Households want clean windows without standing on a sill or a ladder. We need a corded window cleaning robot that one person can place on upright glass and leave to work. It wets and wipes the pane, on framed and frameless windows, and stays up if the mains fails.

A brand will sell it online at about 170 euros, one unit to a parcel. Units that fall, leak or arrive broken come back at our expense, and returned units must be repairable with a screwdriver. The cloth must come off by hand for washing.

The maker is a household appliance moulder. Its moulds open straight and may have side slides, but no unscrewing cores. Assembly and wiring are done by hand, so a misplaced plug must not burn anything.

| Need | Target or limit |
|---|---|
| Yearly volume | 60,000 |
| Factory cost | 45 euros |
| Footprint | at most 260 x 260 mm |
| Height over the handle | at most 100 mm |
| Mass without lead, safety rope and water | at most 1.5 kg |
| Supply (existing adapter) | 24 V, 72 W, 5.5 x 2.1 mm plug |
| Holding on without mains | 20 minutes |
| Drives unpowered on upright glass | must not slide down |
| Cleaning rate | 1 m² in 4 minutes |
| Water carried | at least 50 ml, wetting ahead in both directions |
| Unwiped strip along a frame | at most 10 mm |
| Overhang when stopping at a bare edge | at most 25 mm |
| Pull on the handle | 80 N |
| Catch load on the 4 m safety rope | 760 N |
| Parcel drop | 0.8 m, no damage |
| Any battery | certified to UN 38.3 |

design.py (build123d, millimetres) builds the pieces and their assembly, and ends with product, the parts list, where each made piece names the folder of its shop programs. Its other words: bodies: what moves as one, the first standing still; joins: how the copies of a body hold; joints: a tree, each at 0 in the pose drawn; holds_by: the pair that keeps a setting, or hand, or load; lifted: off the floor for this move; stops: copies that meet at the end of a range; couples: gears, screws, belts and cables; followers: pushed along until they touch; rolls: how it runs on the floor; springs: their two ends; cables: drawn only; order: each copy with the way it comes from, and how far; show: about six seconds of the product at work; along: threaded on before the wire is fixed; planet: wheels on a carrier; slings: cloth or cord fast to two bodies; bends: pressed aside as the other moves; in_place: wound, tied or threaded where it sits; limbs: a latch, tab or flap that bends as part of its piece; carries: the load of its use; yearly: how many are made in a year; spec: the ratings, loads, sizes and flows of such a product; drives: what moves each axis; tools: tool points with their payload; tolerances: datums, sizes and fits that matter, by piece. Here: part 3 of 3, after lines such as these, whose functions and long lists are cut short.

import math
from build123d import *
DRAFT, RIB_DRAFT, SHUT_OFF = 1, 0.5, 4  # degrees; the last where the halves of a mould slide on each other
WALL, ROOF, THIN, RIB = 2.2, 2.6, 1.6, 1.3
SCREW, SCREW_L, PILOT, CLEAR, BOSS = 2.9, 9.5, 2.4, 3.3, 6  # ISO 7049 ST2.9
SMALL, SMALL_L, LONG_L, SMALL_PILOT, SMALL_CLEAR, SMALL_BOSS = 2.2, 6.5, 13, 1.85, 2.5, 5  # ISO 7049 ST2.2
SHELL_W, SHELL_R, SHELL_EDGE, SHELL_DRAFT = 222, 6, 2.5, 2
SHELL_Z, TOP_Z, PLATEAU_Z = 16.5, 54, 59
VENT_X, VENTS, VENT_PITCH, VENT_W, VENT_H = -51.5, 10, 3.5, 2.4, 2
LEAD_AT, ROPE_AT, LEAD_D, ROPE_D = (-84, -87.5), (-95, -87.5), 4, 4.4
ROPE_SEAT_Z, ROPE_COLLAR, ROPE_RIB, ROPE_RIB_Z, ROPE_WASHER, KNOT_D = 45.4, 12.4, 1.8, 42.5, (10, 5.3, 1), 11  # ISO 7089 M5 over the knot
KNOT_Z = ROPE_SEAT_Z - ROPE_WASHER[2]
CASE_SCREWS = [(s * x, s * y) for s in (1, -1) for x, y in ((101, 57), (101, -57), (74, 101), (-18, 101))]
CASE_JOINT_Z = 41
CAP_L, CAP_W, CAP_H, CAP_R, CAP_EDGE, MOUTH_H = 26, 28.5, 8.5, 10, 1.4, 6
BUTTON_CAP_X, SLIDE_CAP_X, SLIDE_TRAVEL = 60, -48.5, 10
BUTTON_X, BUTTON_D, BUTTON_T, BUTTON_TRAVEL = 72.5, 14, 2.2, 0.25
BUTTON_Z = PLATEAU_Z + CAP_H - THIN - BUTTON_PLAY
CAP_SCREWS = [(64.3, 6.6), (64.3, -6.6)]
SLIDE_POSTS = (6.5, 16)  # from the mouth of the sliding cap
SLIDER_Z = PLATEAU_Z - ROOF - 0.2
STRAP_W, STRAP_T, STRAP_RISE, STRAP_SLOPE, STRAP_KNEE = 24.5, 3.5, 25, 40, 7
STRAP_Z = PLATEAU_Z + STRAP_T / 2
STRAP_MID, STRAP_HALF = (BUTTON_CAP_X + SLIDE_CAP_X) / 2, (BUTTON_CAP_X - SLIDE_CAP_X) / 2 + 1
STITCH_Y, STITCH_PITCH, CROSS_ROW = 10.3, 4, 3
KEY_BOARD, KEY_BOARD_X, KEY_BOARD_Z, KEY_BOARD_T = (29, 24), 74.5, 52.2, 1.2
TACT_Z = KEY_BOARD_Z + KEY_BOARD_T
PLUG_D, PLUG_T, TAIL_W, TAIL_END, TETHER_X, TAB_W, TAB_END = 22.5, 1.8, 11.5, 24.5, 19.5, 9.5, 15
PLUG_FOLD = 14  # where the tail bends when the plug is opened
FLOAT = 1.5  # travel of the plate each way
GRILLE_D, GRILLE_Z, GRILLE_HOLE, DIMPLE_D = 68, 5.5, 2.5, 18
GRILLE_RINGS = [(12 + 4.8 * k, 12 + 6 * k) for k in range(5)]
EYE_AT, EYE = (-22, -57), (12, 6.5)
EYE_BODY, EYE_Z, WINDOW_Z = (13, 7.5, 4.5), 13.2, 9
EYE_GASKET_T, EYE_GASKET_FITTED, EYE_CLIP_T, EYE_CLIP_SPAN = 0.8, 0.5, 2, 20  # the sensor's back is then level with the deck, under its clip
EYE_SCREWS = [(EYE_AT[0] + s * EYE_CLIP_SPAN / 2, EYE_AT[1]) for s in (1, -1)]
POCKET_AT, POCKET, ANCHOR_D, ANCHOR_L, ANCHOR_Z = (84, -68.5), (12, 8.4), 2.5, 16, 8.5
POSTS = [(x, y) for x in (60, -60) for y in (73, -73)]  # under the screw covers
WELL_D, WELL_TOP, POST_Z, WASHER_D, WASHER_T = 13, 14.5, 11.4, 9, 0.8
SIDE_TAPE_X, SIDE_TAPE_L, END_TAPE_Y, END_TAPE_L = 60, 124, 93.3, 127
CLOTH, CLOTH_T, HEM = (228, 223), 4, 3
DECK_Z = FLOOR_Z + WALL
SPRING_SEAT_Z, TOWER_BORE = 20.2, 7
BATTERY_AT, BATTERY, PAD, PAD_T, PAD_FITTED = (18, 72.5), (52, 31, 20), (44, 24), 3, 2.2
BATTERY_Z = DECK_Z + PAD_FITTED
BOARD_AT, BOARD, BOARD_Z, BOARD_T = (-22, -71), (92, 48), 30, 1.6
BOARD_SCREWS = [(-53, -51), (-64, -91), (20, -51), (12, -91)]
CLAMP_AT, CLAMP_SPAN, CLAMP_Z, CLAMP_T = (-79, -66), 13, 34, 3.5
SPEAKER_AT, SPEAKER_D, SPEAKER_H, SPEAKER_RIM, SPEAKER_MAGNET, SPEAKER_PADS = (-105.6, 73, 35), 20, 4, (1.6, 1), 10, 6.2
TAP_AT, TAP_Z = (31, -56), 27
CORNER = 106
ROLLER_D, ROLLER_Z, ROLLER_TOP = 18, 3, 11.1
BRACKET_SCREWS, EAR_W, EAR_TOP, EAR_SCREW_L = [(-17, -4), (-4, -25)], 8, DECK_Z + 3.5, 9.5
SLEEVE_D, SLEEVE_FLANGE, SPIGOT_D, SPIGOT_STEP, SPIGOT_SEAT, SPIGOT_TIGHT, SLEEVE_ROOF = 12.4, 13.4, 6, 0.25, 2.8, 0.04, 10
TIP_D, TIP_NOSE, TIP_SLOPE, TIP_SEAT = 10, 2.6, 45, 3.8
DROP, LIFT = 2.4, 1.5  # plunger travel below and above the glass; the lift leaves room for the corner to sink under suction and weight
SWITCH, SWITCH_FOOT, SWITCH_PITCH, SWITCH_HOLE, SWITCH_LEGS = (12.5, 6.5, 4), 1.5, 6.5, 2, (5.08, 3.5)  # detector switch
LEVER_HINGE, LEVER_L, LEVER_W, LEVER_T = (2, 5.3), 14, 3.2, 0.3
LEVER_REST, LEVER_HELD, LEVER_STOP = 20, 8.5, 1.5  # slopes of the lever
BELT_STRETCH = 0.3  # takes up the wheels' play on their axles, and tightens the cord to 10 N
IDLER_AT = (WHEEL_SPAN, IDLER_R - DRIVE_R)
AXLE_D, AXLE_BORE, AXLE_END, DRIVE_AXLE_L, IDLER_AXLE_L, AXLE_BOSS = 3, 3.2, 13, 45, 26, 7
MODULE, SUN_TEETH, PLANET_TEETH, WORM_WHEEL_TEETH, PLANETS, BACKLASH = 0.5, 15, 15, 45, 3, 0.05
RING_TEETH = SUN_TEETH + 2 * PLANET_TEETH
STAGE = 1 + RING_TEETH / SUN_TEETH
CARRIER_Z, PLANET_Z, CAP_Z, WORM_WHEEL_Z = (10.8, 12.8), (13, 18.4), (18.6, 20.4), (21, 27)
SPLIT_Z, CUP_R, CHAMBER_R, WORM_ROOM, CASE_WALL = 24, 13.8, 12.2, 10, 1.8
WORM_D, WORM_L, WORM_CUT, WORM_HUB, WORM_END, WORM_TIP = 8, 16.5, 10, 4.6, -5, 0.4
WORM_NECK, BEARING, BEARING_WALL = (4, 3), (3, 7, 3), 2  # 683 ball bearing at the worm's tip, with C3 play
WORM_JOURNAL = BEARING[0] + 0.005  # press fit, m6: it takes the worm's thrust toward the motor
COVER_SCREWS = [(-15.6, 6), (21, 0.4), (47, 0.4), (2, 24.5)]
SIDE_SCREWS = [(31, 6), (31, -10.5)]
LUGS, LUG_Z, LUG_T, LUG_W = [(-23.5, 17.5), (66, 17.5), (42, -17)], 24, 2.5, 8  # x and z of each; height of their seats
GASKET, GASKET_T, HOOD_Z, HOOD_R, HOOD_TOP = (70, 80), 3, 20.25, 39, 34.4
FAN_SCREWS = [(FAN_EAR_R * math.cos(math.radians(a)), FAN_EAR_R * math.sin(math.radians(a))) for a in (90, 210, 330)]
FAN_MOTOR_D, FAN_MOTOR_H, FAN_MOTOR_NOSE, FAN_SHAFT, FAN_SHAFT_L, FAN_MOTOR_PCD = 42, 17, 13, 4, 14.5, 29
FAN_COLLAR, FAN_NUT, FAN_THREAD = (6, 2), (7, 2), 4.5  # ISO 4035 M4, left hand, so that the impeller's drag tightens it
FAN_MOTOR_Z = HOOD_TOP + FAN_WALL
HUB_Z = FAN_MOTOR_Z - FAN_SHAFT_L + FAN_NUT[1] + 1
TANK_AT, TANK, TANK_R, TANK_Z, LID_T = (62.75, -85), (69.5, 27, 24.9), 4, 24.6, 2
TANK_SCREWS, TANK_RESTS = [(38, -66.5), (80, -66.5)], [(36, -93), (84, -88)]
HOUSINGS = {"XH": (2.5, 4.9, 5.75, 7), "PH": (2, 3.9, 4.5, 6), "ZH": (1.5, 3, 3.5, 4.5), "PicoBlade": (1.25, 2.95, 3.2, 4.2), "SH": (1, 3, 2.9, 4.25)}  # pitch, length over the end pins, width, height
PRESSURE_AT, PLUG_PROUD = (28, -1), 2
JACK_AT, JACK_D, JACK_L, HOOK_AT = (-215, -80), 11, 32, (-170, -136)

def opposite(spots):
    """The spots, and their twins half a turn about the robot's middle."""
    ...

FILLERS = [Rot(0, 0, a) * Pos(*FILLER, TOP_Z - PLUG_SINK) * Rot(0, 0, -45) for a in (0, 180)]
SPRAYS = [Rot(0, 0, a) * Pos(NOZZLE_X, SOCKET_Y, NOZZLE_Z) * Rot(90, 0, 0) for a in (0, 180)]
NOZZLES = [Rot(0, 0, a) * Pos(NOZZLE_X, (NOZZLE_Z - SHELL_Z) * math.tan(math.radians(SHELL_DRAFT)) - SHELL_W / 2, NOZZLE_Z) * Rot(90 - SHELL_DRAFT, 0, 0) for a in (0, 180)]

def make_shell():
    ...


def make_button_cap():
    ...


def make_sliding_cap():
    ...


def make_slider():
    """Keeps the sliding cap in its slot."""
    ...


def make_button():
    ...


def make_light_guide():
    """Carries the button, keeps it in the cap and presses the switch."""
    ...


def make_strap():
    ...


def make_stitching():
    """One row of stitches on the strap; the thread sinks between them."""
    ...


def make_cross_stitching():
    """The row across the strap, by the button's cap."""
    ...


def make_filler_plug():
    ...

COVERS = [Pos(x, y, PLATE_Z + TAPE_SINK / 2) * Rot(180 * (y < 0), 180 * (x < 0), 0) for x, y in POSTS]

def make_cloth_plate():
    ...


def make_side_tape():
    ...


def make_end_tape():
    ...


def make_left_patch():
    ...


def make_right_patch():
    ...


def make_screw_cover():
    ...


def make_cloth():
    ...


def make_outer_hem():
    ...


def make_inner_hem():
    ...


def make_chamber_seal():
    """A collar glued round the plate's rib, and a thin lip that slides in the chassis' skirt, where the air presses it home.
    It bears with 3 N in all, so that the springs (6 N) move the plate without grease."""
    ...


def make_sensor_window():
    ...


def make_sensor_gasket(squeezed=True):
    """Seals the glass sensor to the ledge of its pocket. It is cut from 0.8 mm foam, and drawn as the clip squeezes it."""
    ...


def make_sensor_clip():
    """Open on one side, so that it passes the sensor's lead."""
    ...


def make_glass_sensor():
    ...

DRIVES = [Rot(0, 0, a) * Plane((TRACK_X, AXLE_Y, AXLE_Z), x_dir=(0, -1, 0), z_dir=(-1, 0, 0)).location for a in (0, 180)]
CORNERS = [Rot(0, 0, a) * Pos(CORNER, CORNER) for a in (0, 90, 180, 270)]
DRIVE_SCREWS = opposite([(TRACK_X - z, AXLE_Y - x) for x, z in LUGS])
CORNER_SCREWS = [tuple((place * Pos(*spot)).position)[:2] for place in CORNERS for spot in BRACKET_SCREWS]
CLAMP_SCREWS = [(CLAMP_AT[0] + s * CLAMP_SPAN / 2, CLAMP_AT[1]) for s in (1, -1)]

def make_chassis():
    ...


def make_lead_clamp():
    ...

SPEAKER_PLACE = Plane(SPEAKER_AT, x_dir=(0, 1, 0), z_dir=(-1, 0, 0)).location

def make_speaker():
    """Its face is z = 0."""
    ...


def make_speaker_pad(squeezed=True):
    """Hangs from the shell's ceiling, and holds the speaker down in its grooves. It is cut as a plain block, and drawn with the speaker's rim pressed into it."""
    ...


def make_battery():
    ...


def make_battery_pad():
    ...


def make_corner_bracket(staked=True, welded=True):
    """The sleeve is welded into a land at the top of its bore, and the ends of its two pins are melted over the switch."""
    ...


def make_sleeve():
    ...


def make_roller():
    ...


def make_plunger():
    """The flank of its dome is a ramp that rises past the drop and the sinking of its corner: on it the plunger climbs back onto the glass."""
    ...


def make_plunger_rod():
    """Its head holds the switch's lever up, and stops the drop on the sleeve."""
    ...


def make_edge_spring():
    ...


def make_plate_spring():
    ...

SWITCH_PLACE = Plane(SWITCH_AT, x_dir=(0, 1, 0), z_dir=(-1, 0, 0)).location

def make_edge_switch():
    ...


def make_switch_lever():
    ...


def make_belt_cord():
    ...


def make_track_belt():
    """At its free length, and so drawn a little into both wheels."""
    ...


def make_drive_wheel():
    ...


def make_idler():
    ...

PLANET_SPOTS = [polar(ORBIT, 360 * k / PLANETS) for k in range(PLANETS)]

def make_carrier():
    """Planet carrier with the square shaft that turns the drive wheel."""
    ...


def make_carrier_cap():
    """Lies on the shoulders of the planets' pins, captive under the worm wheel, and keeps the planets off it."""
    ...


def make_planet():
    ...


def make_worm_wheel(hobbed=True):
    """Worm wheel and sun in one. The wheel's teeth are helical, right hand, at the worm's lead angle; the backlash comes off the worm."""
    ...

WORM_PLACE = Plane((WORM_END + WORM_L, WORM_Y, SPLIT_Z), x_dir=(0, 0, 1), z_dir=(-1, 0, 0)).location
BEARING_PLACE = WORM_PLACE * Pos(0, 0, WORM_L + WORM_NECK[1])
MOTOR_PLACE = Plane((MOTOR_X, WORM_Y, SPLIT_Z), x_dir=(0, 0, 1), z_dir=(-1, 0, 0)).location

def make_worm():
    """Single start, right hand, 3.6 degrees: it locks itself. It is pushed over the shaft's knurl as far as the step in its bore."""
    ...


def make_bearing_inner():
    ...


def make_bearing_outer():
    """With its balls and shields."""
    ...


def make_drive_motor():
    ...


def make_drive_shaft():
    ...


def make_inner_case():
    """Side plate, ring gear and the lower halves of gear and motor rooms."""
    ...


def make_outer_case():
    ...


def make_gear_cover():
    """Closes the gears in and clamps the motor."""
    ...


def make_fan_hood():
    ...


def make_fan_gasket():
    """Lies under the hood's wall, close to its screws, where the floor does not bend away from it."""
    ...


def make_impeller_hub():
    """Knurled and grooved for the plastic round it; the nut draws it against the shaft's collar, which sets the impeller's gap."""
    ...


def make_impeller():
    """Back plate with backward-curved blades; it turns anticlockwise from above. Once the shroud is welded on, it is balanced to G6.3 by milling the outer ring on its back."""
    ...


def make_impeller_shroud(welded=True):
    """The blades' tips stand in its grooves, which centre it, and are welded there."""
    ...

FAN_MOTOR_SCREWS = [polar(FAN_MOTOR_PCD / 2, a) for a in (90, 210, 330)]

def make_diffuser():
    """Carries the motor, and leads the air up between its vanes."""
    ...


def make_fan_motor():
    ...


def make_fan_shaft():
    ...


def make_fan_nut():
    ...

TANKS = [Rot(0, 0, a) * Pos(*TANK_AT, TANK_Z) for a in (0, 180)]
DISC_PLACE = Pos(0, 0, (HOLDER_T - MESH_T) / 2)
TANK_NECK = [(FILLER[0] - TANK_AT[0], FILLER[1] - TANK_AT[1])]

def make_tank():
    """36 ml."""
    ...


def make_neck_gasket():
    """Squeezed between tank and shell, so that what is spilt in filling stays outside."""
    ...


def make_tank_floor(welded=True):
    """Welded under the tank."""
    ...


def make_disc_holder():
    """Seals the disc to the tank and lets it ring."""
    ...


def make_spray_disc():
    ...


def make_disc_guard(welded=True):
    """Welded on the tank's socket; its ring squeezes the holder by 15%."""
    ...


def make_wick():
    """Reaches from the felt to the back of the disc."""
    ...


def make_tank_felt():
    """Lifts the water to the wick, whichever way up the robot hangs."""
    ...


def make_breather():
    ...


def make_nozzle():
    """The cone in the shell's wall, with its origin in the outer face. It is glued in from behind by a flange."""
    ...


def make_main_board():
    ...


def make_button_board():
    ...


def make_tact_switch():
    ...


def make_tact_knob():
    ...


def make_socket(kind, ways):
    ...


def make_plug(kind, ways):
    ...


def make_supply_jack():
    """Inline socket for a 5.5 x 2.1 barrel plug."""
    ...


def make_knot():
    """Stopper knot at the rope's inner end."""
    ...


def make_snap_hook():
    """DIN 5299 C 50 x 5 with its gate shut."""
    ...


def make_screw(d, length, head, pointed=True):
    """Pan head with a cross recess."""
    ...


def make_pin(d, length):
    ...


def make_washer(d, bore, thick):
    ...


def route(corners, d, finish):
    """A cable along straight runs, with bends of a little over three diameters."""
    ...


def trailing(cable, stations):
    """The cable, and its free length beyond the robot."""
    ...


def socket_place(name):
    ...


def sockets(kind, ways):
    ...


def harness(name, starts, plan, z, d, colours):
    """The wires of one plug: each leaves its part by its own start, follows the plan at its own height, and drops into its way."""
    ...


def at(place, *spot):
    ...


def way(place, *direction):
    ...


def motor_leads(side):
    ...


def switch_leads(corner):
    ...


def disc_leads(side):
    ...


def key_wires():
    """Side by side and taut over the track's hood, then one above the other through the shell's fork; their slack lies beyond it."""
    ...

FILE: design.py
def make_cables():
    pair, clamp_z = ("red", "black"), CLAMP_Z - 0.4 * LEAD_D
    lead_end, eye_end = (CLAMP_AT[0], CLAMP_AT[1] + 5, clamp_z), (*EYE_AT, EYE_Z + EYE_GASKET_FITTED + EYE_BODY[2])
    eye_plug = at(socket_place("eye"), 0, 0, HOUSINGS["PH"][3] + PLUG_PROUD)
    port = (BOARD_AT[0] + PRESSURE_AT[0], BOARD_AT[1] + PRESSURE_AT[1])
    return [
        trailing(route([lead_end, (CLAMP_AT[0], -77.5, clamp_z), (-86.5, -94.5, 64.5), (-104, -96, 66)], LEAD_D, "black rubber"),
                 [((-126, -99, 57), (-0.88, -0.02, -0.48)), ((-170, -90.5, 30), (-0.8, 0.25, -0.55)), ((*JACK_AT, JACK_D / 2), (-1, 0, 0))]),
        trailing(route([(*ROPE_AT, KNOT_Z), (*ROPE_AT, 61.5), (-108, -101, 61)], ROPE_D, "light grey fabric"),
                 [((-122, -111, 50), (-0.6, -0.3, -0.75)), ((-147, -122, 15), (-0.6, -0.3, -0.75)), ((*HOOK_AT, 2.5), (-0.82, -0.57, 0))]),
        *harness("supply", [[lead_end, (lead_end[0] + x, lead_end[1] + 5.5, clamp_z)] for x in (-0.8, 0.8)], [], 47, 1.5, pair),
        *harness("right motor", motor_leads(0), [(38, -40)], 45, 1.1, pair),
        *harness("left motor", motor_leads(1), [(-38, 37), (-38, -35)], 45, 1.1, pair),
        *harness("fan", [[(x, -FAN_MOTOR_D / 2, FAN_MOTOR_Z + 3), (x, -28, 0)] for x in (-2.1, -0.7, 0.7, 2.1)], [], 46, 1.3, ("red", "black", "blue", "yellow")),
        *harness("battery", [[(BATTERY_AT[0] - BATTERY[0] / 2, y, BATTERY_Z + 15), (-17, y, 0)] for y in (63, 65, 67)], [(-27, 35), (-27, -35)], 45, 1.3, ("red", "white", "black")),
        *harness("edge 1", switch_leads(0), [(80, 80), (38, 40), (32, -35), (-24, -78)], 47, 0.9, pair),
        *harness("edge 2", switch_leads(1), [(-103, 103), (-103, 66), (-45, 66), (-33, 35), (-33, -35), (-48, -70)], 47, 0.9, pair),
        *harness("edge 3", switch_leads(2), [(-104, -101), (-88, -101), (-76, -92), (-66, -86)], 40.7, 0.9, pair),
        *harness("edge 4", switch_leads(3), [(103, -103), (103, -66), (24, -66), (14, -82), (-15, -84)], 47, 0.9, pair),
        *harness("spray 1", disc_leads(0), [(25.5, -92)], 44, 0.8, pair),
        *harness("spray 2", disc_leads(1), [(-24, 85), (-30, 35), (-30, -35), (8, -60)], 46.5, 0.8, pair),
        *harness("speaker", [[at(SPEAKER_PLACE, x, -SPEAKER_PADS, -3.3)] * 2 for x in (-1, 1)], [(-100, 64), (-47, 64), (-35.5, 35), (-35.5, -35), (-52, -45)], 50, 0.7, pair),
        route([eye_end, (*EYE_AT, 24), (EYE_AT[0], -44.5, 24), (EYE_AT[0], -44.5, 45), (*eye_plug[:2], 45), eye_plug], 1.4, "black PVC"),
        *key_wires(),
        route([(*TAP_AT, TAP_Z - 1), (*TAP_AT, 53.5), (*port, 53.5), (*port, BOARD_Z + BOARD_T + 8)], 4, "clear silicone"),
    ]


# ================================================================ assembly

UP = Rot(180, 0, 0)  # a screw driven from below
SLIDE_CAP = Pos(SLIDE_CAP_X, 0, PLATEAU_Z) * Rot(0, 0, 180)
STRAP = Pos(STRAP_MID, 0, STRAP_Z)
STRAP_LEG_FOOT = STRAP * Pos(STRAP_HALF, 0, STRAP_KNEE) * Rot(0, STRAP_SLOPE, 0) * Pos(0, 0, STRAP_T / 2 - STRAP_KNEE)
BUTTON = Pos(BUTTON_X, 0, BUTTON_Z)
BELTS = [place * Pos(BELT_STRETCH / 2, 0) for place in DRIVES]

if __name__ == "__main__":
    screw, small, long_screw = make_screw(SCREW, SCREW_L, 5.5), make_screw(SMALL, SMALL_L, 4.2), make_screw(SMALL, LONG_L, 4.2)
    each = lambda places, piece: [place * piece for place in places]
    spots = lambda points, z, turn=Location(): [Pos(x, y, z) * turn for x, y in points]
    within = lambda units, places: [unit * place for unit in units for place in places]
    assembly = Compound(children=[
        Location() * make_chassis(),  # Chassis-1
        Location() * make_shell(),  # Top shell-1
        *each(spots(CASE_SCREWS, CASE_JOINT_Z - 2, UP), screw),  # Case screw
        STRAP * make_strap(),  # Strap-1
        *each([STRAP * Pos(0, y) for y in (STITCH_Y, -STITCH_Y)], make_stitching()),  # Strap stitching
        STRAP_LEG_FOOT * Pos(-CROSS_ROW, 0) * make_cross_stitching(),  # Cross stitching-1
        Pos(BUTTON_CAP_X, 0, PLATEAU_Z) * make_button_cap(),  # Button cap-1
        SLIDE_CAP * make_sliding_cap(),  # Sliding cap-1
        SLIDE_CAP * Pos(0, 0, SLIDER_Z - PLATEAU_Z) * make_slider(),  # Slider-1
        *each(spots([(SLIDE_CAP_X - x, 0) for x in SLIDE_POSTS], SLIDER_Z - WALL, UP), screw),  # Slider screw
        BUTTON * make_button(),  # Power button-1
        BUTTON * make_light_guide(),  # Light guide-1
        Pos(KEY_BOARD_X, 0, KEY_BOARD_Z) * make_button_board(),  # Button board-1
        Pos(BUTTON_X, 0, TACT_Z) * make_tact_switch(),  # Power switch-1
        Pos(BUTTON_X, 0, TACT_Z) * make_tact_knob(),  # Power switch knob-1
        *each(spots(CAP_SCREWS, KEY_BOARD_Z, UP), long_screw),  # Cap screw
        *each(FILLERS, make_filler_plug()),  # Filler plug
        Location() * make_cloth_plate(),  # Cloth plate-1
        Location() * make_chamber_seal(),  # Chamber seal-1
        *each(spots(POSTS, WELL_TOP), make_plate_spring()),  # Plate spring
        *each(spots(POSTS, POST_Z - WASHER_T), make_washer(WASHER_D, SCREW, WASHER_T)),  # Plate washer
        *each(spots(POSTS, POST_Z - WASHER_T, UP), screw),  # Plate screw
        *each(COVERS, make_screw_cover()),  # Screw cover
        *each(spots(opposite([(SIDE_TAPE_X, 0)]), CLOTH_T, Rot(0, 0, 90)), make_side_tape()),  # Side hook tape
        *each(spots(opposite([(0, END_TAPE_Y)]), CLOTH_T), make_end_tape()),  # End hook tape
        *each([Pos(0, 0, CLOTH_T) * Rot(0, 0, a) for a in (0, 180)], make_left_patch()),  # Left hook patch
        *each([Pos(0, 0, CLOTH_T) * Rot(0, 0, a) for a in (0, 180)], make_right_patch()),  # Right hook patch
        Location() * make_cloth(),  # Cloth-1
        Location() * make_outer_hem(),  # Outer hem-1
        Location() * make_inner_hem(),  # Inner hem-1
        Pos(*EYE_AT, WINDOW_Z) * make_sensor_window(),  # Sensor window-1
        Pos(*EYE_AT, EYE_Z) * make_sensor_gasket(),  # Sensor gasket-1
        Pos(*EYE_AT, EYE_Z + EYE_GASKET_FITTED) * make_glass_sensor(),  # Glass sensor-1
        Pos(*EYE_AT, DECK_Z) * make_sensor_clip(),  # Sensor clip-1
        *each(spots(EYE_SCREWS, DECK_Z + EYE_CLIP_T), small),  # Sensor screw
        Pos(POCKET_AT[0] - ANCHOR_L / 2, POCKET_AT[1], ANCHOR_Z) * Rot(0, 90, 0) * make_pin(ANCHOR_D, ANCHOR_L),  # Anchor pin-1
        *each(CORNERS, make_corner_bracket()),  # Corner bracket
        *each(CORNERS, make_sleeve()),  # Roller sleeve
        *each(CORNERS, make_roller()),  # Corner roller
        *each(CORNERS, make_plunger()),  # Edge plunger
        *each(CORNERS, make_plunger_rod()),  # Plunger rod

        *each(within(CORNERS, [Pos(0, 0, TIP_SEAT)]), make_edge_spring()),  # Edge spring
        *each(within(CORNERS, [SWITCH_PLACE]), make_edge_switch()),  # Edge switch
        *each(within(CORNERS, [SWITCH_PLACE]), make_switch_lever()),  # Edge switch lever
        *each(spots(CORNER_SCREWS, EAR_TOP), make_screw(SMALL, EAR_SCREW_L, 4.2)),  # Corner screw
        *each(DRIVES, make_inner_case()),  # Inner track case
        *each(DRIVES, make_outer_case()),  # Outer track case
        *each(DRIVES, make_gear_cover()),  # Gear cover
        *each(BELTS, make_track_belt()),  # Track belt
        *each(BELTS, make_belt_cord()),  # Belt cord
        *each(DRIVES, make_drive_wheel()),  # Drive wheel
        *each(within(DRIVES, [Pos(*IDLER_AT)]), make_idler()),  # Idler wheel
        *each(within(DRIVES, [Pos(0, 0, -AXLE_END)]), make_pin(AXLE_D, DRIVE_AXLE_L)),  # Drive axle
        *each(within(DRIVES, [Pos(*IDLER_AT, -AXLE_END)]), make_pin(AXLE_D, IDLER_AXLE_L)),  # Idler axle
        *each(DRIVES, make_carrier()),  # Planet carrier
        *each(DRIVES, make_carrier_cap()),  # Carrier cap
        *each(within(DRIVES, spots(PLANET_SPOTS, 0)), make_planet()),  # Planet gear
        *each(DRIVES, make_worm_wheel()),  # Worm wheel
        *each(within(DRIVES, [WORM_PLACE]), make_worm()),  # Worm
        *each(within(DRIVES, [BEARING_PLACE]), make_bearing_inner()),  # Worm bearing inner ring
        *each(within(DRIVES, [BEARING_PLACE]), make_bearing_outer()),  # Worm bearing outer ring
        *each(within(DRIVES, [MOTOR_PLACE]), make_drive_motor()),  # Track motor
        *each(within(DRIVES, [MOTOR_PLACE]), make_drive_shaft()),  # Track motor shaft
        *each(within(DRIVES, spots(COVER_SCREWS, SPLIT_Z + 2)), small),  # Cover screw
        *each(within(DRIVES, spots(SIDE_SCREWS, -2, UP)), screw),  # Track case screw
        *each(spots(DRIVE_SCREWS, LUG_Z + LUG_T), screw),  # Track mount screw
        Pos(0, 0, DECK_Z) * make_fan_gasket(),  # Fan gasket-1
        Location() * make_fan_hood(),  # Fan hood-1
        Location() * make_impeller(),  # Impeller-1
        Pos(0, 0, HUB_Z) * make_impeller_hub(),  # Impeller hub-1
        Location() * make_impeller_shroud(),  # Impeller shroud-1
        Location() * make_diffuser(),  # Diffuser-1
        Pos(0, 0, FAN_MOTOR_Z) * make_fan_motor(),  # Fan motor-1
        Pos(0, 0, FAN_MOTOR_Z) * make_fan_shaft(),  # Fan motor shaft-1
        Pos(0, 0, HUB_Z - FAN_NUT[1]) * make_fan_nut(),  # Impeller nut-1
        *each(spots(FAN_MOTOR_SCREWS, HOOD_TOP, UP), make_screw(3, 5, 5.6, pointed=False)),  # Fan motor screw
        *each(spots(FAN_SCREWS, FAN_MOTOR_Z), screw),  # Fan screw
        *each(TANKS, make_tank()),  # Water tank
        *each(TANKS, make_tank_floor()),  # Tank floor
        *each(within(TANKS, spots(TANK_NECK, TANK[2])), make_neck_gasket()),  # Neck gasket
        *each(spots(opposite(TANK_SCREWS), TANK_Z), small),  # Tank screw
        *each(within(TANKS, [Pos(0, TANK[1] / 2 - THIN, 0) * Rot(90 + RIB_DRAFT, 0, 0) * Pos(0, TANK[2] / 2)]), make_tank_felt()),  # Tank felt
        *each(within(TANKS, [Pos(0, 0, TANK[2])]), make_breather()),  # Breather
        *each(within(SPRAYS, [DISC_PLACE]), make_wick()),  # Wick
        *each(SPRAYS, make_disc_holder()),  # Disc holder
        *each(within(SPRAYS, [DISC_PLACE]), make_spray_disc()),  # Spray disc
        *each(SPRAYS, make_disc_guard()),  # Disc guard
        *each(NOZZLES, make_nozzle()),  # Nozzle
        Pos(*BATTERY_AT, BATTERY_Z) * make_battery(),  # Battery-1
        *each([Pos(*BATTERY_AT, z) for z in (DECK_Z, BATTERY_Z + BATTERY[2])], make_battery_pad()),  # Battery pad
        SPEAKER_PLACE * make_speaker(),  # Speaker-1
        Pos(SPEAKER_AT[0] + 0.2, SPEAKER_AT[1], TOP_Z - ROOF) * make_speaker_pad(),  # Speaker pad-1
        Pos(*BOARD_AT, BOARD_Z) * make_main_board(),  # Main board-1
        *each(spots(BOARD_SCREWS, BOARD_Z + BOARD_T), screw),  # Board screw
        *each(sockets("XH", 2), make_socket("XH", 2)),  # Supply socket
        *each(sockets("XH", 2), make_plug("XH", 2)),  # Supply plug
        *each(sockets("XH", 4), make_socket("XH", 4)),  # Fan socket
        *each(sockets("XH", 4), make_plug("XH", 4)),  # Fan plug
        *each(sockets("PH", 2), make_socket("PH", 2)),  # Two-way socket
        *each(sockets("PH", 2), make_plug("PH", 2)),  # Two-way plug
        *each(sockets("PH", 3), make_socket("PH", 3)),  # Three-way socket
        *each(sockets("PH", 3), make_plug("PH", 3)),  # Three-way plug
        *each(sockets("PH", 6), make_socket("PH", 6)),  # Six-way socket
        *each(sockets("PH", 6), make_plug("PH", 6)),  # Six-way plug
        *each(sockets("XH", 3), make_socket("XH", 3)),  # Battery socket
        *each(sockets("XH", 3), make_plug("XH", 3)),  # Battery plug
        *each(sockets("ZH", 2), make_socket("ZH", 2)),  # Spray socket
        *each(sockets("ZH", 2), make_plug("ZH", 2)),  # Spray plug
        *each(sockets("PicoBlade", 2), make_socket("PicoBlade", 2)),  # Edge socket
        *each(sockets("PicoBlade", 2), make_plug("PicoBlade", 2)),  # Edge plug
        *each(sockets("SH", 2), make_socket("SH", 2)),  # Speaker socket
        *each(sockets("SH", 2), make_plug("SH", 2)),  # Speaker plug
        Pos(*CLAMP_AT, CLAMP_Z) * make_lead_clamp(),  # Lead clamp-1
        *each(spots(CLAMP_SCREWS, CLAMP_Z + CLAMP_T), screw),  # Clamp screw
        Pos(*JACK_AT, JACK_D / 2) * Rot(0, -90, 0) * make_supply_jack(),  # Supply jack-1
        Pos(*ROPE_AT, KNOT_Z) * make_washer(*ROPE_WASHER),  # Rope washer-1
        Pos(*ROPE_AT, KNOT_Z) * make_knot(),  # Rope knot-1
        Pos(*HOOK_AT, 2.5) * Rot(0, 0, 215) * Pos(4, 0) * make_snap_hook(),  # Snap hook-1
    ])


# ================================================================ product

def made(folder, material, finish, **more):
    return {"folder": folder, "material": material, "finish": finish, **more}


def bought(name, material, finish, grams, **more):
    return {"bought": name, "material": material, "finish": finish, "grams": grams, **more}


def copies(name, count, first=1):
    return [f"{name}-{k}" for k in range(first, first + count)]


def put(names, source=(0, 0, 1), travel=60):
    return {"put": [names] if isinstance(names, str) else names, "from": list(source), "travel": travel}


WHITE, GREY, BLACK, NATURAL, ROSE = "#f1f0ec plastic", "#b4b5b5 plastic", "#1b1c20 plastic", "#efe9d8 plastic", "#e0a783 polished metal"
ACETAL, BELOW = "acetal (POM)", (0, 0, -1)
TRACKS = list(enumerate(("right", "left")))
TRACK_MOTOR = "brushed DC motor 290, flat can, 24 V, 7000 rpm, 4.5 mN m rated, 25 mN m stall, knurled shaft, with suppression capacitors"
FAN_MOTOR = "brushless DC motor 4217 with built-in driver and Hall sensors, two ball bearings, wound for 14.8 V, 10 to 26 V, speed-controlled, 50 W, 19500 rpm, 19 mN m, shaft with collar and left-hand M4 end"
EDGE_SWITCH = "detector switch with wiping contacts, 12.5 x 6.5 x 4 with a 14 mm lever, closes after 1.3 +-0.5 of 4.4 mm, 12 V 0.1 A, 0.15 N"
PLATE_SCREW = "tapping screw with captive washer, ISO 10510, ST2.9 x 9.5 and 9 x 0.8, zinc steel"
POWER_SWITCH = "tact key switch, PTS645 type, 4.3 high, 12 V 50 mA, 2.6 N"
CONNECTORS = [("Supply", "XH", 2), ("Fan", "XH", 4), ("Two-way", "PH", 2), ("Three-way", "PH", 3), ("Six-way", "PH", 6),
              ("Battery", "XH", 3), ("Spray", "ZH", 2), ("Edge", "PicoBlade", 2), ("Speaker", "SH", 2)]
MAKERS = {kind: "Molex" if kind == "PicoBlade" else "JST" for kind in HOUSINGS}
PLUGGED = [(f"{name} socket-{k + 1}", f"{name} plug-{k + 1}") for name, kind, ways in CONNECTORS for k in range(len(sockets(kind, ways)))]
TAPES = [*copies("Side hook tape", 2), *copies("End hook tape", 2), *copies("Left hook patch", 2), *copies("Right hook patch", 2)]


def track_steps(k):
    n, inboard, rear = k + 1, way(DRIVES[k], 0, 0, 1), way(DRIVES[k], 1, 0, 0)
    outboard = [-v for v in inboard]
    return [
        {"group": f"motor {n}", "steps": [{"put": [f"Track motor-{n}", f"Track motor shaft-{n}"]}, put(f"Worm-{n}", [-v for v in rear], 30),
                                          put([f"Worm bearing {ring} ring-{n}" for ring in ("inner", "outer")], [-v for v in rear], 10)]},
        {"group": f"worm stage {n}", "steps": [{"put": [f"@motor {n}"]}, put(f"Worm wheel-{n}", way(DRIVES[k], 0, -1, 0), 10)]},  # the two go in together, in mesh
        {"group": f"belt {n}", "steps": [{"put": [f"Belt cord-{n}"]}, put(f"Track belt-{n}", outboard, 20)]},  # the rubber is moulded round the cord
        {"group": f"track {n}", "steps": [
            {"put": [f"Inner track case-{n}"]}, put(f"Planet carrier-{n}", inboard), put(copies("Planet gear", PLANETS, PLANETS * k + 1), inboard), put(f"Carrier cap-{n}", inboard),
            put(f"@worm stage {n}", inboard), put(f"Gear cover-{n}", inboard), put(copies("Cover screw", 4, 4 * k + 1), inboard),
            put(f"Drive wheel-{n}", outboard), put([f"Drive axle-{n}", f"Idler axle-{n}"], outboard), put(f"Idler wheel-{n}", outboard), put(f"@belt {n}", outboard),
            put(f"Outer track case-{n}", outboard), put(copies("Track case screw", 2, 2 * k + 1), outboard)]},
        put(f"@track {n}")]


def corner_steps(k):
    n = k + 1
    return [
        {"group": f"roller {n}", "steps": [
            {"put": [f"Roller sleeve-{n}"]}, put(f"Corner roller-{n}", travel=25), put(f"Plunger rod-{n}", travel=40), put(f"Edge spring-{n}", BELOW, 20), put(f"Edge plunger-{n}", BELOW, 20)]},
        {"group": f"corner {n}", "steps": [
            {"put": [f"Corner bracket-{n}"]}, put(f"@roller {n}", BELOW, 30), put([f"Edge switch-{n}", f"Edge switch lever-{n}"], way(CORNERS[k], 1, 0, 0), 20)]},
        put(f"@corner {n}")]


def tank_steps(k):
    n, out = k + 1, way(SPRAYS[k], 0, 0, 1)
    return [
        {"group": f"atomiser {n}", "steps": [{"put": [f"Disc holder-{n}"]}, put(f"Spray disc-{n}", out, 10)]},
        {"group": f"tank {n}", "steps": [
            {"put": [f"Water tank-{n}"]}, put(f"Tank felt-{n}", BELOW, 30), put(f"Tank floor-{n}", BELOW, 20), put(f"Breather-{n}", travel=10),
            put(f"Wick-{n}", out, 35), put(f"@atomiser {n}", out, 20), put(f"Disc guard-{n}", out, 10), put(f"Neck gasket-{n}", travel=10)]},
        put(f"@tank {n}")]


product = {
    "name": "Window cleaning robot",
    "yearly": 60000,
    "pieces": {
        "Chassis": made("chassis", "PC-ABS", WHITE),
        "Top shell": made("top_shell", "ABS", WHITE),
        "Strap": made("strap", "leather", "#8a4a2c leather"),
        "Strap stitching": bought("lockstitch seam, polyester thread 0.6", "polyester fabric", "#c08a62 fabric", 0.1),  # only the thread is bought; it is sewn here
        "Cross stitching": bought("lockstitch seam, polyester thread 0.6, 20 long", "polyester fabric", "#c08a62 fabric", 0.02),
        "Button cap": made("button_cap", "ABS", ROSE),
        "Sliding cap": made("sliding_cap", "ABS", ROSE),
        "Slider": made("slider", ACETAL, BLACK),
        "Power button": made("power_button", "ABS", ROSE),
        "Light guide": made("light_guide", "PC", "#3a3436 plastic"),
        "Button board": made("button_board", "FR4", "green plastic"),
        "Power switch": bought(POWER_SWITCH, "pa6", BLACK, 0.25),
        "Power switch knob": bought(POWER_SWITCH, "pom", GREY, 0.03),
        "Filler plug": made("filler_plug", "silicone", "#b9bbb8 rubber"),
        "Cloth plate": made("cloth_plate", "ABS", WHITE),
        "Chamber seal": made("chamber_seal", "rubber EPDM", "#9a9a96 rubber"),
        "Plate spring": made("plate_spring", "stainless steel 304", "stainless steel"),
        "Plate washer": bought(PLATE_SCREW, "mild steel", "zinc steel", 0.35),
        "Plate screw": bought(PLATE_SCREW, "mild steel", "zinc steel", 0.7, threads=[{"male": True, "d": SCREW, "pitch": -1.1, "from": [0, 0, -WASHER_T], "to": [0, 0, -SCREW_L]}]),
        "Screw cover": made("screw_cover", "ABS", WHITE),
        "Side hook tape": made("side_tape", "fabric", "black fabric"),
        "End hook tape": made("end_tape", "fabric", "black fabric"),
        "Left hook patch": made("left_patch", "fabric", "black fabric"),
        "Right hook patch": made("right_patch", "fabric", "black fabric"),
        "Cloth": made("cloth", "fabric", "#9b9a96 fabric"),
        # The hems are sewn here from bought thread
        "Outer hem": bought("overlock seam 3 wide, polyester thread, 1050 long", "polyester fabric", "#74767e fabric", 3),
        "Inner hem": bought("overlock seam 3 wide, polyester thread, 420 long", "polyester fabric", "#74767e fabric", 1.2),
        "Sensor window": made("sensor_window", "PC", "clear"),
        "Glass sensor": bought("reflective infrared sensor, 3.3 V, with three-core lead", "pbt", BLACK, 1),
        "Sensor gasket": made("sensor_gasket", "foam", "#303030 foam"),
        "Sensor clip": made("sensor_clip", "PA6", NATURAL),
        "Anchor pin": {"bought": "ISO2338 2.5x16", "material": "stainless steel 304", "finish": "stainless steel"},
        "Corner bracket": made("corner_bracket", ACETAL, GREY, set=True),
        "Roller sleeve": made("roller_sleeve", ACETAL, GREY),
        "Corner roller": made("corner_roller", "PA6", GREY),
        "Edge plunger": made("edge_plunger", "PA6", GREY),
        "Plunger rod": made("plunger_rod", "stainless steel 304", "stainless steel"),
        "Edge spring": made("edge_spring", "stainless steel 304", "stainless steel"),
        "Edge switch": bought(EDGE_SWITCH, "pbt", BLACK, 0.5),
        "Edge switch lever": bought(EDGE_SWITCH, "stainless steel 301", "stainless steel", 0.1),
        "Inner track case": made("inner_case", ACETAL, BLACK),
        "Outer track case": made("outer_case", ACETAL, BLACK),
        "Gear cover": made("gear_cover", "ABS", BLACK),
        "Track belt": made("track_belt", "rubber EPDM", "black rubber"),
        "Belt cord": bought("polyester tension cord 0.35, dipped for rubber, 28 turns of 230", "polyester fabric", "#3a3a38 fabric", 0.7),  # only the cord is bought; it is wound here
        "Drive wheel": made("drive_wheel", ACETAL, BLACK),
        "Idler wheel": made("idler_wheel", ACETAL, BLACK),
        "Drive axle": {"bought": "ISO2338 3x45", "material": "stainless steel 304", "finish": "stainless steel"},
        "Idler axle": {"bought": "ISO2338 3x26", "material": "stainless steel 304", "finish": "stainless steel"},
        "Planet carrier": made("planet_carrier", ACETAL, NATURAL),
        "Carrier cap": made("carrier_cap", ACETAL, NATURAL),
        "Planet gear": made("planet_gear", "PA6", "#d9c98f plastic"),
        "Worm wheel": made("worm_wheel", ACETAL, NATURAL),
        "Worm": made("worm", "brass C360", "brass"),
        **{f"Worm bearing {ring} ring": {"bought": "BEARING 683"} for ring in ("inner", "outer")},
        "Track motor": bought(TRACK_MOTOR, "steel", "zinc steel", 55),
        "Track motor shaft": bought(TRACK_MOTOR, "steel", "steel", 1.7),
        "Fan gasket": made("fan_gasket", "foam", "#303030 foam"),
        "Fan hood": made("fan_hood", "PBT-GF30", BLACK),
        "Impeller": made("impeller", "PBT-GF30", NATURAL),
        "Impeller hub": made("impeller_hub", "brass C360", "brass"),
        "Impeller shroud": made("impeller_shroud", "PBT-GF30", NATURAL, set=True),
        "Diffuser": made("diffuser", "PBT-GF30", BLACK),
        "Fan motor": bought(FAN_MOTOR, "steel", "zinc steel", 92, threads=[{"male": False, "d": 3, "pitch": 0.5, "from": [x, y, 0], "to": [x, y, 4.5]} for x, y in FAN_MOTOR_SCREWS]),
        "Fan motor shaft": bought(FAN_MOTOR, "steel", "steel", 3.2, threads=[{"male": True, "d": FAN_SHAFT, "pitch": 0.7, "from": [0, 0, -FAN_SHAFT_L], "to": [0, 0, FAN_THREAD - FAN_SHAFT_L]}]),
        "Impeller nut": bought("thin hexagon nut M4, left-hand thread, ISO 4035", "mild steel", "zinc steel", 0.5, threads=[{"male": False, "d": FAN_SHAFT, "pitch": 0.7, "from": [0, 0, 0], "to": [0, 0, FAN_NUT[1]]}]),
        "Fan motor screw": {"bought": "ISO7045 M3x5"},
        "Water tank": made("water_tank", "ABS", "#dfe6ea plastic"),
        "Tank floor": made("tank_floor", "ABS", "#dfe6ea plastic", set=True),
        "Neck gasket": made("neck_gasket", "foam", "#303030 foam"),
        "Tank felt": made("tank_felt", "felt", "white fabric"),
        "Wick": bought("humidifier wick, bonded polyester fibre, 8 x 24.5", "felt", "white fabric", 0.25),
        "Breather": bought("self-adhesive breather patch, ePTFE on polyester, 7 x 0.3", "polyester fabric", "white fabric", 0.01),
        "Disc guard": made("disc_guard", "ABS", BLACK, set=True),
        "Disc holder": made("disc_holder", "silicone", "#d8d8d4 rubber"),
        "Spray disc": bought("ultrasonic mesh atomiser disc 16 mm, 108 kHz, 1.5 W", "stainless steel", "stainless steel", 0.6),
        "Nozzle": made("nozzle", "ABS", WHITE),
        "Battery": bought("lithium polymer battery pack 4S, 14.8 V, 0.6 Ah, 5 C, with protection and balancing board and 10k thermistor", "lithium cell", "#2b62b0 plastic", 68),
        "Battery pad": made("battery_pad", "foam", "#303030 foam"),
        "Speaker": bought("miniature loudspeaker 20 x 4 with a film cone and solder pads, 8 ohm, 0.5 W", "steel", BLACK, 2.4),
        "Speaker pad": made("speaker_pad", "foam", "#303030 foam"),
        "Main board": made("main_board", "FR4", "green plastic"),
        **{f"{name} socket": bought(f"{MAKERS[kind]} {kind} {ways}-way board socket", "pa6", NATURAL, 0.1 * ways) for name, kind, ways in CONNECTORS},
        **{f"{name} plug": bought(f"{MAKERS[kind]} {kind} {ways}-way crimp plug, keyed", "pa6", NATURAL, 0.1 * ways) for name, kind, ways in CONNECTORS},
        "Lead clamp": made("lead_clamp", "PA6", NATURAL),
        "Supply jack": bought("inline DC socket 5.5 x 2.1, 24 V 5 A, moulded on the lead", "pvc", BLACK, 8),
        "Rope washer": {"bought": "ISO7089 M5", "material": "stainless steel 304", "finish": "stainless steel"},
        "Rope knot": bought("stopper knot in the braided polyester safety rope, 4.4 mm", "polyester fabric", "light grey fabric", 0.5),  # tied here in the bought rope
        "Snap hook": bought("carabiner 50 mm, zinc steel, 100 kg", "mild steel", "zinc steel", 17),
        **{f"{name} screw": {"bought": "TAPPING 2.9x9.5"} for name in ("Case", "Slider", "Track case", "Track mount", "Fan", "Board", "Clamp")},
        **{f"{name} screw": {"bought": "TAPPING 2.2x6.5"} for name in ("Cover", "Tank", "Sensor")},
        "Corner screw": {"bought": "TAPPING 2.2x9.5"},
        "Cap screw": {"bought": "TAPPING 2.2x13"},
    },
    "bodies": {
        "frame": ["Chassis-1"],
        "cloth plate": ["Cloth plate-1", "Chamber seal-1", *copies("Screw cover", 4), *TAPES, "Cloth-1", "Outer hem-1", "Inner hem-1", "Sensor window-1", "Anchor pin-1"],
        "strap end": ["Sliding cap-1", "Slider-1", *copies("Slider screw", 2)],
        "button": ["Power button-1", "Light guide-1", "Power switch knob-1"],
        "fan rotor": ["Fan motor shaft-1", "Impeller hub-1", "Impeller-1", "Impeller shroud-1", "Impeller nut-1"],
        **{f"{side} wheel": [f"Drive wheel-{k + 1}", f"Planet carrier-{k + 1}", f"Carrier cap-{k + 1}"] for k, side in TRACKS},
        **{f"{side} idler": [f"Idler wheel-{k + 1}"] for k, side in TRACKS},
        **{f"{side} sun": [f"Worm wheel-{k + 1}"] for k, side in TRACKS},
        **{f"{side} rotor": [f"Track motor shaft-{k + 1}", f"Worm-{k + 1}", f"Worm bearing inner ring-{k + 1}"] for k, side in TRACKS},
        **{f"planet {n}": [f"Planet gear-{n}"] for n in range(1, 2 * PLANETS + 1)},
        **{f"plunger {n}": [f"Edge plunger-{n}", f"Plunger rod-{n}"] for n in range(1, 5)},
        **{f"lever {n}": [f"Edge switch lever-{n}"] for n in range(1, 5)},
        **{f"roller {n}": [f"Corner roller-{n}"] for n in range(1, 5)},
    },
    "joins": [
        *[[name, "Strap-1", "sew"] for name in (*copies("Strap stitching", 2), "Cross stitching-1")],
        ["Power button-1", "Light guide-1", "glue"], ["Power switch-1", "Button board-1", "solder"],
        *[[name, "Top shell-1", "snap"] for name in copies("Filler plug", 2)],
        *[[name, "Cloth plate-1", "glue"] for name in (*TAPES, *copies("Screw cover", 4), "Chamber seal-1", "Sensor window-1", "Anchor pin-1")],
        ["Speaker pad-1", "Top shell-1", "glue"],
        ["Rope washer-1", "Top shell-1", "press"],  # the fit only keeps it in place: the rope draws it onto its seat
        *[["Cloth-1", name, "sew"] for name in TAPES],  # hook and loop: the cloth peels off for washing
        ["Outer hem-1", "Cloth-1", "sew"], ["Inner hem-1", "Cloth-1", "sew"],
        *[[f"Plunger rod-{n}", f"Edge plunger-{n}", "press"] for n in range(1, 5)],  # knurled
        *[[f"Corner bracket-{n}", f"Edge switch-{n}", "stake"] for n in range(1, 5)],
        *[[f"Worm-{n}", f"Track motor shaft-{n}", "press"] for n in (1, 2)],  # knurled
        *[[f"Worm bearing inner ring-{n}", f"Worm-{n}", "press"] for n in (1, 2)],
        *[[f"Track belt-{n}", f"Belt cord-{n}", "overmould"] for n in (1, 2)],
        *[[f"{name} axle-{n}", f"Outer track case-{n}", "press"] for name in ("Drive", "Idler") for n in (1, 2)],  # the fit only locates them: two blind holes shut them in
        *[[f"Roller sleeve-{n}", f"Corner bracket-{n}", "weld"] for n in range(1, 5)],  # ultrasonic
        *[[f"Nozzle-{n}", "Top shell-1", "glue"] for n in (1, 2)],
        *[[f"{name}-{n}", f"Water tank-{n}", "weld"] for name in ("Tank floor", "Disc guard") for n in (1, 2)],  # ultrasonic
        *[[f"{name}-{n}", f"Water tank-{n}", how] for name, how in (("Tank felt", "glue"), ("Breather", "glue"), ("Neck gasket", "glue"), ("Wick", "press")) for n in (1, 2)],
        ["Impeller-1", "Impeller hub-1", "overmould"], *[[name, "Fan motor shaft-1", "glue"] for name in ("Impeller hub-1", "Impeller nut-1")],  # retaining compound
        ["Impeller shroud-1", "Impeller-1", "weld"],  # ultrasonic
        *[[name, "Fan motor-1", "glue"] for name in copies("Fan motor screw", 3)],  # thread lock
        ["Battery pad-1", "Chassis-1", "glue"], ["Battery pad-2", "Battery-1", "glue"],
        *[[socket, "Main board-1", "solder"] for socket, _ in PLUGGED], *[[plug, socket, "press"] for socket, plug in PLUGGED],  # friction latches that unplug by hand
    ],
    "tolerances": {"Worm": {"features": [{"at": [WORM_JOURNAL / 2, 0, WORM_L + WORM_NECK[1] + BEARING[2] / 2], "size": "js6"}]}},
    "joints": [
        {"name": "fan", "type": "hinge", "on": "frame", "moves": "fan rotor", "at": [0, 0, FAN_MOTOR_Z], "axis": [0, 0, 1]},
        *[joint for k, side in TRACKS for joint in (
            {"name": f"{side} track", "type": "hinge", "on": "frame", "moves": f"{side} wheel", "at": at(DRIVES[k], 0, 0, 0), "axis": [-1, 0, 0]},
            {"name": f"{side} idler", "type": "hinge", "on": "frame", "moves": f"{side} idler", "at": at(DRIVES[k], *IDLER_AT, 0), "axis": [-1, 0, 0]},
            {"name": f"{side} sun", "type": "hinge", "on": "frame", "moves": f"{side} sun", "at": at(DRIVES[k], 0, 0, SPLIT_Z), "axis": [-1, 0, 0]},
            {"name": f"{side} rotor", "type": "hinge", "on": "frame", "moves": f"{side} rotor", "at": at(DRIVES[k] * MOTOR_PLACE, 0, 0, 0), "axis": [0, 1, 0]},
            *[{"name": f"planet {PLANETS * k + i + 1}", "type": "hinge", "on": f"{side} wheel", "moves": f"planet {PLANETS * k + i + 1}", "at": at(DRIVES[k], *spot, sum(PLANET_Z) / 2), "axis": [-1, 0, 0]}
              for i, spot in enumerate(PLANET_SPOTS)])],
        # Springs push plate and plungers out, and the glass pushes them in: "load"
        {"name": "plate", "type": "slide", "on": "frame", "moves": "cloth plate", "at": [*POSTS[0], WELL_TOP], "axis": [0, 0, 1], "range": [-FLOAT, FLOAT], "lifted": True, "holds_by": "load"},
        *[joint for k, place in enumerate(CORNERS) for joint in (
            {"name": f"plunger {k + 1}", "type": "slide", "on": "frame", "moves": f"plunger {k + 1}", "at": at(place, 0, 0, SLEEVE_ROOF), "axis": [0, 0, 1], "range": [-DROP, LIFT], "lifted": True, "holds_by": "load"},
            {"name": f"lever {k + 1}", "type": "hinge", "on": "frame", "moves": f"lever {k + 1}", "at": at(place * SWITCH_PLACE, *LEVER_HINGE, SWITCH[2] / 2), "axis": way(place * SWITCH_PLACE, 0, 0, 1),
             "range": [LEVER_STOP - LEVER_HELD, LEVER_REST - LEVER_HELD]},
            {"name": f"roller {k + 1}", "type": "hinge", "on": "frame", "moves": f"roller {k + 1}", "at": at(place, 0, 0, ROLLER_TOP), "axis": [0, 0, 1]})],
        # The switch's own dome returns the button, and the strap's arch draws its cap in: "hand"
        {"name": "button", "type": "slide", "on": "frame", "moves": "button", "at": [BUTTON_X, 0, PLATEAU_Z + CAP_H], "axis": [0, 0, -1], "range": [0, BUTTON_TRAVEL], "holds_by": "hand"},
        {"name": "strap end", "type": "slide", "on": "frame", "moves": "strap end", "at": [SLIDE_CAP_X - SLIDE_POSTS[0], 0, PLATEAU_Z], "axis": [-1, 0, 0], "range": [0, SLIDE_TRAVEL], "holds_by": "hand"},
    ],
    "stops": [
        {"joint": "plate", "at": FLOAT, "between": ["Cloth plate-1", "Chassis-1"]}, {"joint": "plate", "at": -FLOAT, "between": ["Cloth plate-1", "Plate washer-1"]},
        *[{"joint": f"plunger {n}", "at": end, "between": [f"{name}-{n}", f"Roller sleeve-{n}"]} for n in range(1, 5) for end, name in ((-DROP, "Plunger rod"), (LIFT, "Edge plunger"))],
    ],
    "couples": [couple for k, side in TRACKS for couple in (
        {"follows": f"{side} idler", "drive": f"{side} track", "between": [f"Idler wheel-{k + 1}", f"Drive wheel-{k + 1}"], "belt": f"Track belt-{k + 1}"},
        *[{"follows": f"planet {n}", "drive": f"{side} track", "ratio": -RING_TEETH / PLANET_TEETH, "between": [f"Planet gear-{n}", f"Inner track case-{k + 1}"], "planet": True}
          for n in range(PLANETS * k + 1, PLANETS * (k + 1) + 1)],
        {"follows": f"{side} sun", "drive": f"{side} track", "ratio": STAGE, "between": [f"Worm wheel-{k + 1}", f"Planet gear-{PLANETS * k + 1}"], "planet": True},
        {"follows": f"{side} rotor", "drive": f"{side} sun", "ratio": -WORM_WHEEL_TEETH, "between": [f"Worm-{k + 1}", f"Worm wheel-{k + 1}"]})],
    "followers": [{"joint": f"lever {n}", "between": [f"Edge switch lever-{n}", f"Plunger rod-{n}"], "toward": 1} for n in range(1, 5)],
    "springs": [
        *[{"copy": f"Plate spring-{k + 1}", "from": ["frame", [x, y, SPRING_SEAT_Z]], "to": ["cloth plate", [x, y, WELL_TOP]]} for k, (x, y) in enumerate(POSTS)],
        *[{"copy": f"Edge spring-{k + 1}", "from": ["frame", at(place, 0, 0, SLEEVE_ROOF)], "to": [f"plunger {k + 1}", at(place, 0, 0, TIP_SEAT)]} for k, place in enumerate(CORNERS)],
    ],
    "limbs": [{"name": f"filler {k + 1}", "of": f"Filler plug-{k + 1}", "box": [[-PLUG_D, -PLUG_D, -7], [PLUG_FOLD, PLUG_D, 4]],
               "at": at(place, PLUG_FOLD, 0, PLUG_T), "axis": way(place, 0, 1, 0), "range": [0, 100]} for k, place in enumerate(FILLERS)],
    "slings": [["Strap-1", "frame", "strap end"]],
    "bends": [["Chamber seal-1", "Chassis-1"]],
    "rolls": {"along": [0, 1, 0], "wheels": [[f"{side} track", f"Drive wheel-{k + 1}"] for k, side in TRACKS]},  # it runs on the belts round these wheels
    # Worms, worm wheels, planets, all plain bores and the axles run in PTFE grease for plastics (friction 0.08), 1 g a track, put in before the covers go on
    # Tracks: 4.5 mN m x 180 x 0.34 = 0.28 N m, and 5800 rpm / 180 = 193 degrees a second, or 70 mm/s. The worms hold without power.
    # Climbing: 3 kPa on the skirt's 190 cm2 is 57 N, and 47 N after the springs; weight and drag ask 19.5 N of the belts, 0.22 N m each, at a friction of 0.41
    "drives": [
        *[{"joint": f"{side} track", "by": [f"Track motor-{k + 1}", f"Track motor shaft-{k + 1}"], "rated": 0.28, "peak": 0.6, "speed": 193} for k, side in TRACKS],
        {"joint": "fan", "by": ["Fan motor-1", "Fan motor shaft-1"], "rated": 0.019, "peak": 0.027, "speed": 117000},
    ],
    "tools": [{"on": "Cloth-1", "at": [0, END_TAPE_Y, 0], "payload_kg": 0.072}],  # the payload is the water, which rides in the tanks

    # Rails
    #   24 V, 3 A: adapter, supply jack, lead, supply plug, 4 A fuse, series diode
    #   VM, 23.5 V from the adapter or 11.5 to 16.3 V from the battery through its 3 A fuse, its switch and its diode, 3 A: fan, three bridges, converter
    #   The battery's switch is on only while the controller holds it on: put away, the pack feeds nothing but the sleeping charger (25 uA)
    #   16.8 V +-1%, 0.29 A, full in 2.5 h: CC/CV charger, from the adapter only; it ends the charge and watches the thermistor by itself, and the controller pauses it while the tracks draw over 0.4 A together
    #   3.3 V, 0.5 A, stepped down from VM: controller, sensors, radio, amplifier, button board
    # Loads and inputs
    #   Fan motor, 2.1 A: its own driver, on the four-way XH plug (VM, ground, speed, tacho). On the battery the tracks stop and it is held to 1.7 A: 1.8 kPa, and 0.57 Ah in 20 minutes
    #   Track motors, 0.2 A running, limited to 0.3 A: a DRV8870 each, on two-way PH plugs; no brakes and no encoders, the controller reads their current
    #   Spray discs: a half of the third DRV8870 and a coil each, on ZH plugs. Edge switches: an input each, on PicoBlade plugs, open when a plunger drops 1.4 or a wire breaks
    #   Glass sensor: three-way PH plug. Battery (plus, thermistor, minus): three-way XH plug. Pressure sensor: on the board, by a hose to the suction chamber
    #   Speaker, 0.5 W: a PAM8302 on the SH plug. Remote control: a 2.4 GHz module at the main board's edge, which reaches through shell and pane
    #   Button board (switch, three lamps): six wires. A press of 2 s cuts tracks and fan; there is no other stop button
    "cables": make_cables(),
    "order": [
        {"put": ["Chassis-1"]}, put("Sensor gasket-1", travel=20), put("Glass sensor-1", travel=20), put("Sensor clip-1", travel=20), put(copies("Sensor screw", 2), travel=20),
        *track_steps(0), *track_steps(1), put(copies("Track mount screw", 6)),
        *[step for k in range(4) for step in corner_steps(k)], put(copies("Corner screw", 8)),
        put("Fan gasket-1"), put("Fan hood-1"),
        {"group": "wheel", "steps": [{"put": ["Impeller hub-1"]}, put("Impeller-1", travel=10), put("Impeller shroud-1", BELOW, 20)]},  # the impeller is moulded round the hub
        {"group": "blower", "steps": [{"put": ["Diffuser-1"]}, put(["Fan motor-1", "Fan motor shaft-1"], travel=30), put(copies("Fan motor screw", 3), BELOW, 25), put("@wheel", BELOW, 25), put("Impeller nut-1", BELOW, 10)]},
        put("@blower"), put(copies("Fan screw", 3)),
        *tank_steps(0), *tank_steps(1), put(copies("Tank screw", 4)),
        put("Battery pad-1"), put("Battery-1"), put("Battery pad-2"), put("Speaker-1", travel=30),
        {"group": "board", "steps": [{"put": ["Main board-1"]}, put([socket for socket, _ in PLUGGED], travel=15)]},
        put("@board"), put(copies("Board screw", 4)), put([plug for _, plug in PLUGGED], travel=30),
        # The lead is threaded through the shell before its plug is crimped on, and the shell is plugged in before it is lowered
        put("Lead clamp-1"), put(copies("Clamp screw", 2)),
        {"group": "strap", "steps": [{"put": ["Strap-1"]}, {"put": [*copies("Strap stitching", 2), "Cross stitching-1"], "in_place": "threaded"}]},
        {"group": "key", "steps": [{"put": ["Light guide-1"]}, put("Power button-1", travel=10)]},
        {"group": "button cap", "steps": [{"put": ["Button cap-1"]}, put("@key", BELOW, 20)]},
        {"group": "key board", "steps": [{"put": ["Button board-1"]}, put(["Power switch-1", "Power switch knob-1"], travel=10)]},
        {"group": "top", "steps": [
            {"put": ["Top shell-1"]}, put("Speaker pad-1", BELOW, 45), *[put(f"Nozzle-{k + 1}", way(place, 0, 0, -1), 15) for k, place in enumerate(NOZZLES)],
            put("@strap"), put("Sliding cap-1"), put("Slider-1", BELOW), put(copies("Slider screw", 2), BELOW),
            put("@button cap"), put("@key board", BELOW), put(copies("Cap screw", 2), BELOW), put("Rope washer-1", BELOW, 30), put("Rope knot-1", BELOW, 30),
            put(copies("Filler plug", 2), travel=20)]},  # only their tethers: the plugs hang open until the shell is on
        put("@top"), put(copies("Case screw", 8), BELOW),
        {"group": "plate", "steps": [{"put": ["Cloth plate-1"]}, put("Chamber seal-1", travel=20), put("Sensor window-1", travel=20), put("Anchor pin-1", travel=20)]},
        put(copies("Plate spring", 4), BELOW, 30), put("@plate", BELOW, 30), put([*copies("Plate washer", 4), *copies("Plate screw", 4)], BELOW, 30),
        put([*copies("Screw cover", 4), *TAPES], BELOW, 20),
        {"group": "cloth", "steps": [{"put": ["Cloth-1"]}, {"put": ["Outer hem-1", "Inner hem-1"], "in_place": "threaded"}]},
        put("@cloth", BELOW, 20), put(["Supply jack-1", "Snap hook-1"], travel=20),
    ],
    "show": [
        {"move": {"button": BUTTON_TRAVEL}, "seconds": 0.3},
        {"move": {"button": 0, "fan": 720}, "seconds": 0.8},
        {"move": {"roll": 180, "fan": 3600}, "seconds": 2.4, "steady": True},
        {"move": {"roll": 0, "fan": 6480}, "seconds": 2.4, "steady": True},
    ],
    "carries": [{"on": ["Top shell-1"], "newtons": 57}],
    "spec": {"size": [2 * CORNER + ROLLER_D, 2 * CORNER + ROLLER_D, None], "grams": 1350, "volts": 24, "watts": 72, "run_hours": 0.33,
             "loads": [{"on": "Strap-1", "newtons": 80, "way": [0, 0, 1]}, {"on": "Rope knot-1", "newtons": 760, "way": [0, 0, 1]}],  # pulled off the glass; caught after a fall of the rope's whole length
             "flows": [{"of": "air", "bar": 0.03, "in": [GRILLE_RINGS[0][0], 0, GRILLE_Z + 0.5], "out": [VENT_X + VENT_PITCH / 2, 1 - SHELL_W / 2, SHELL_Z + VENT_H / 2]}]},
}
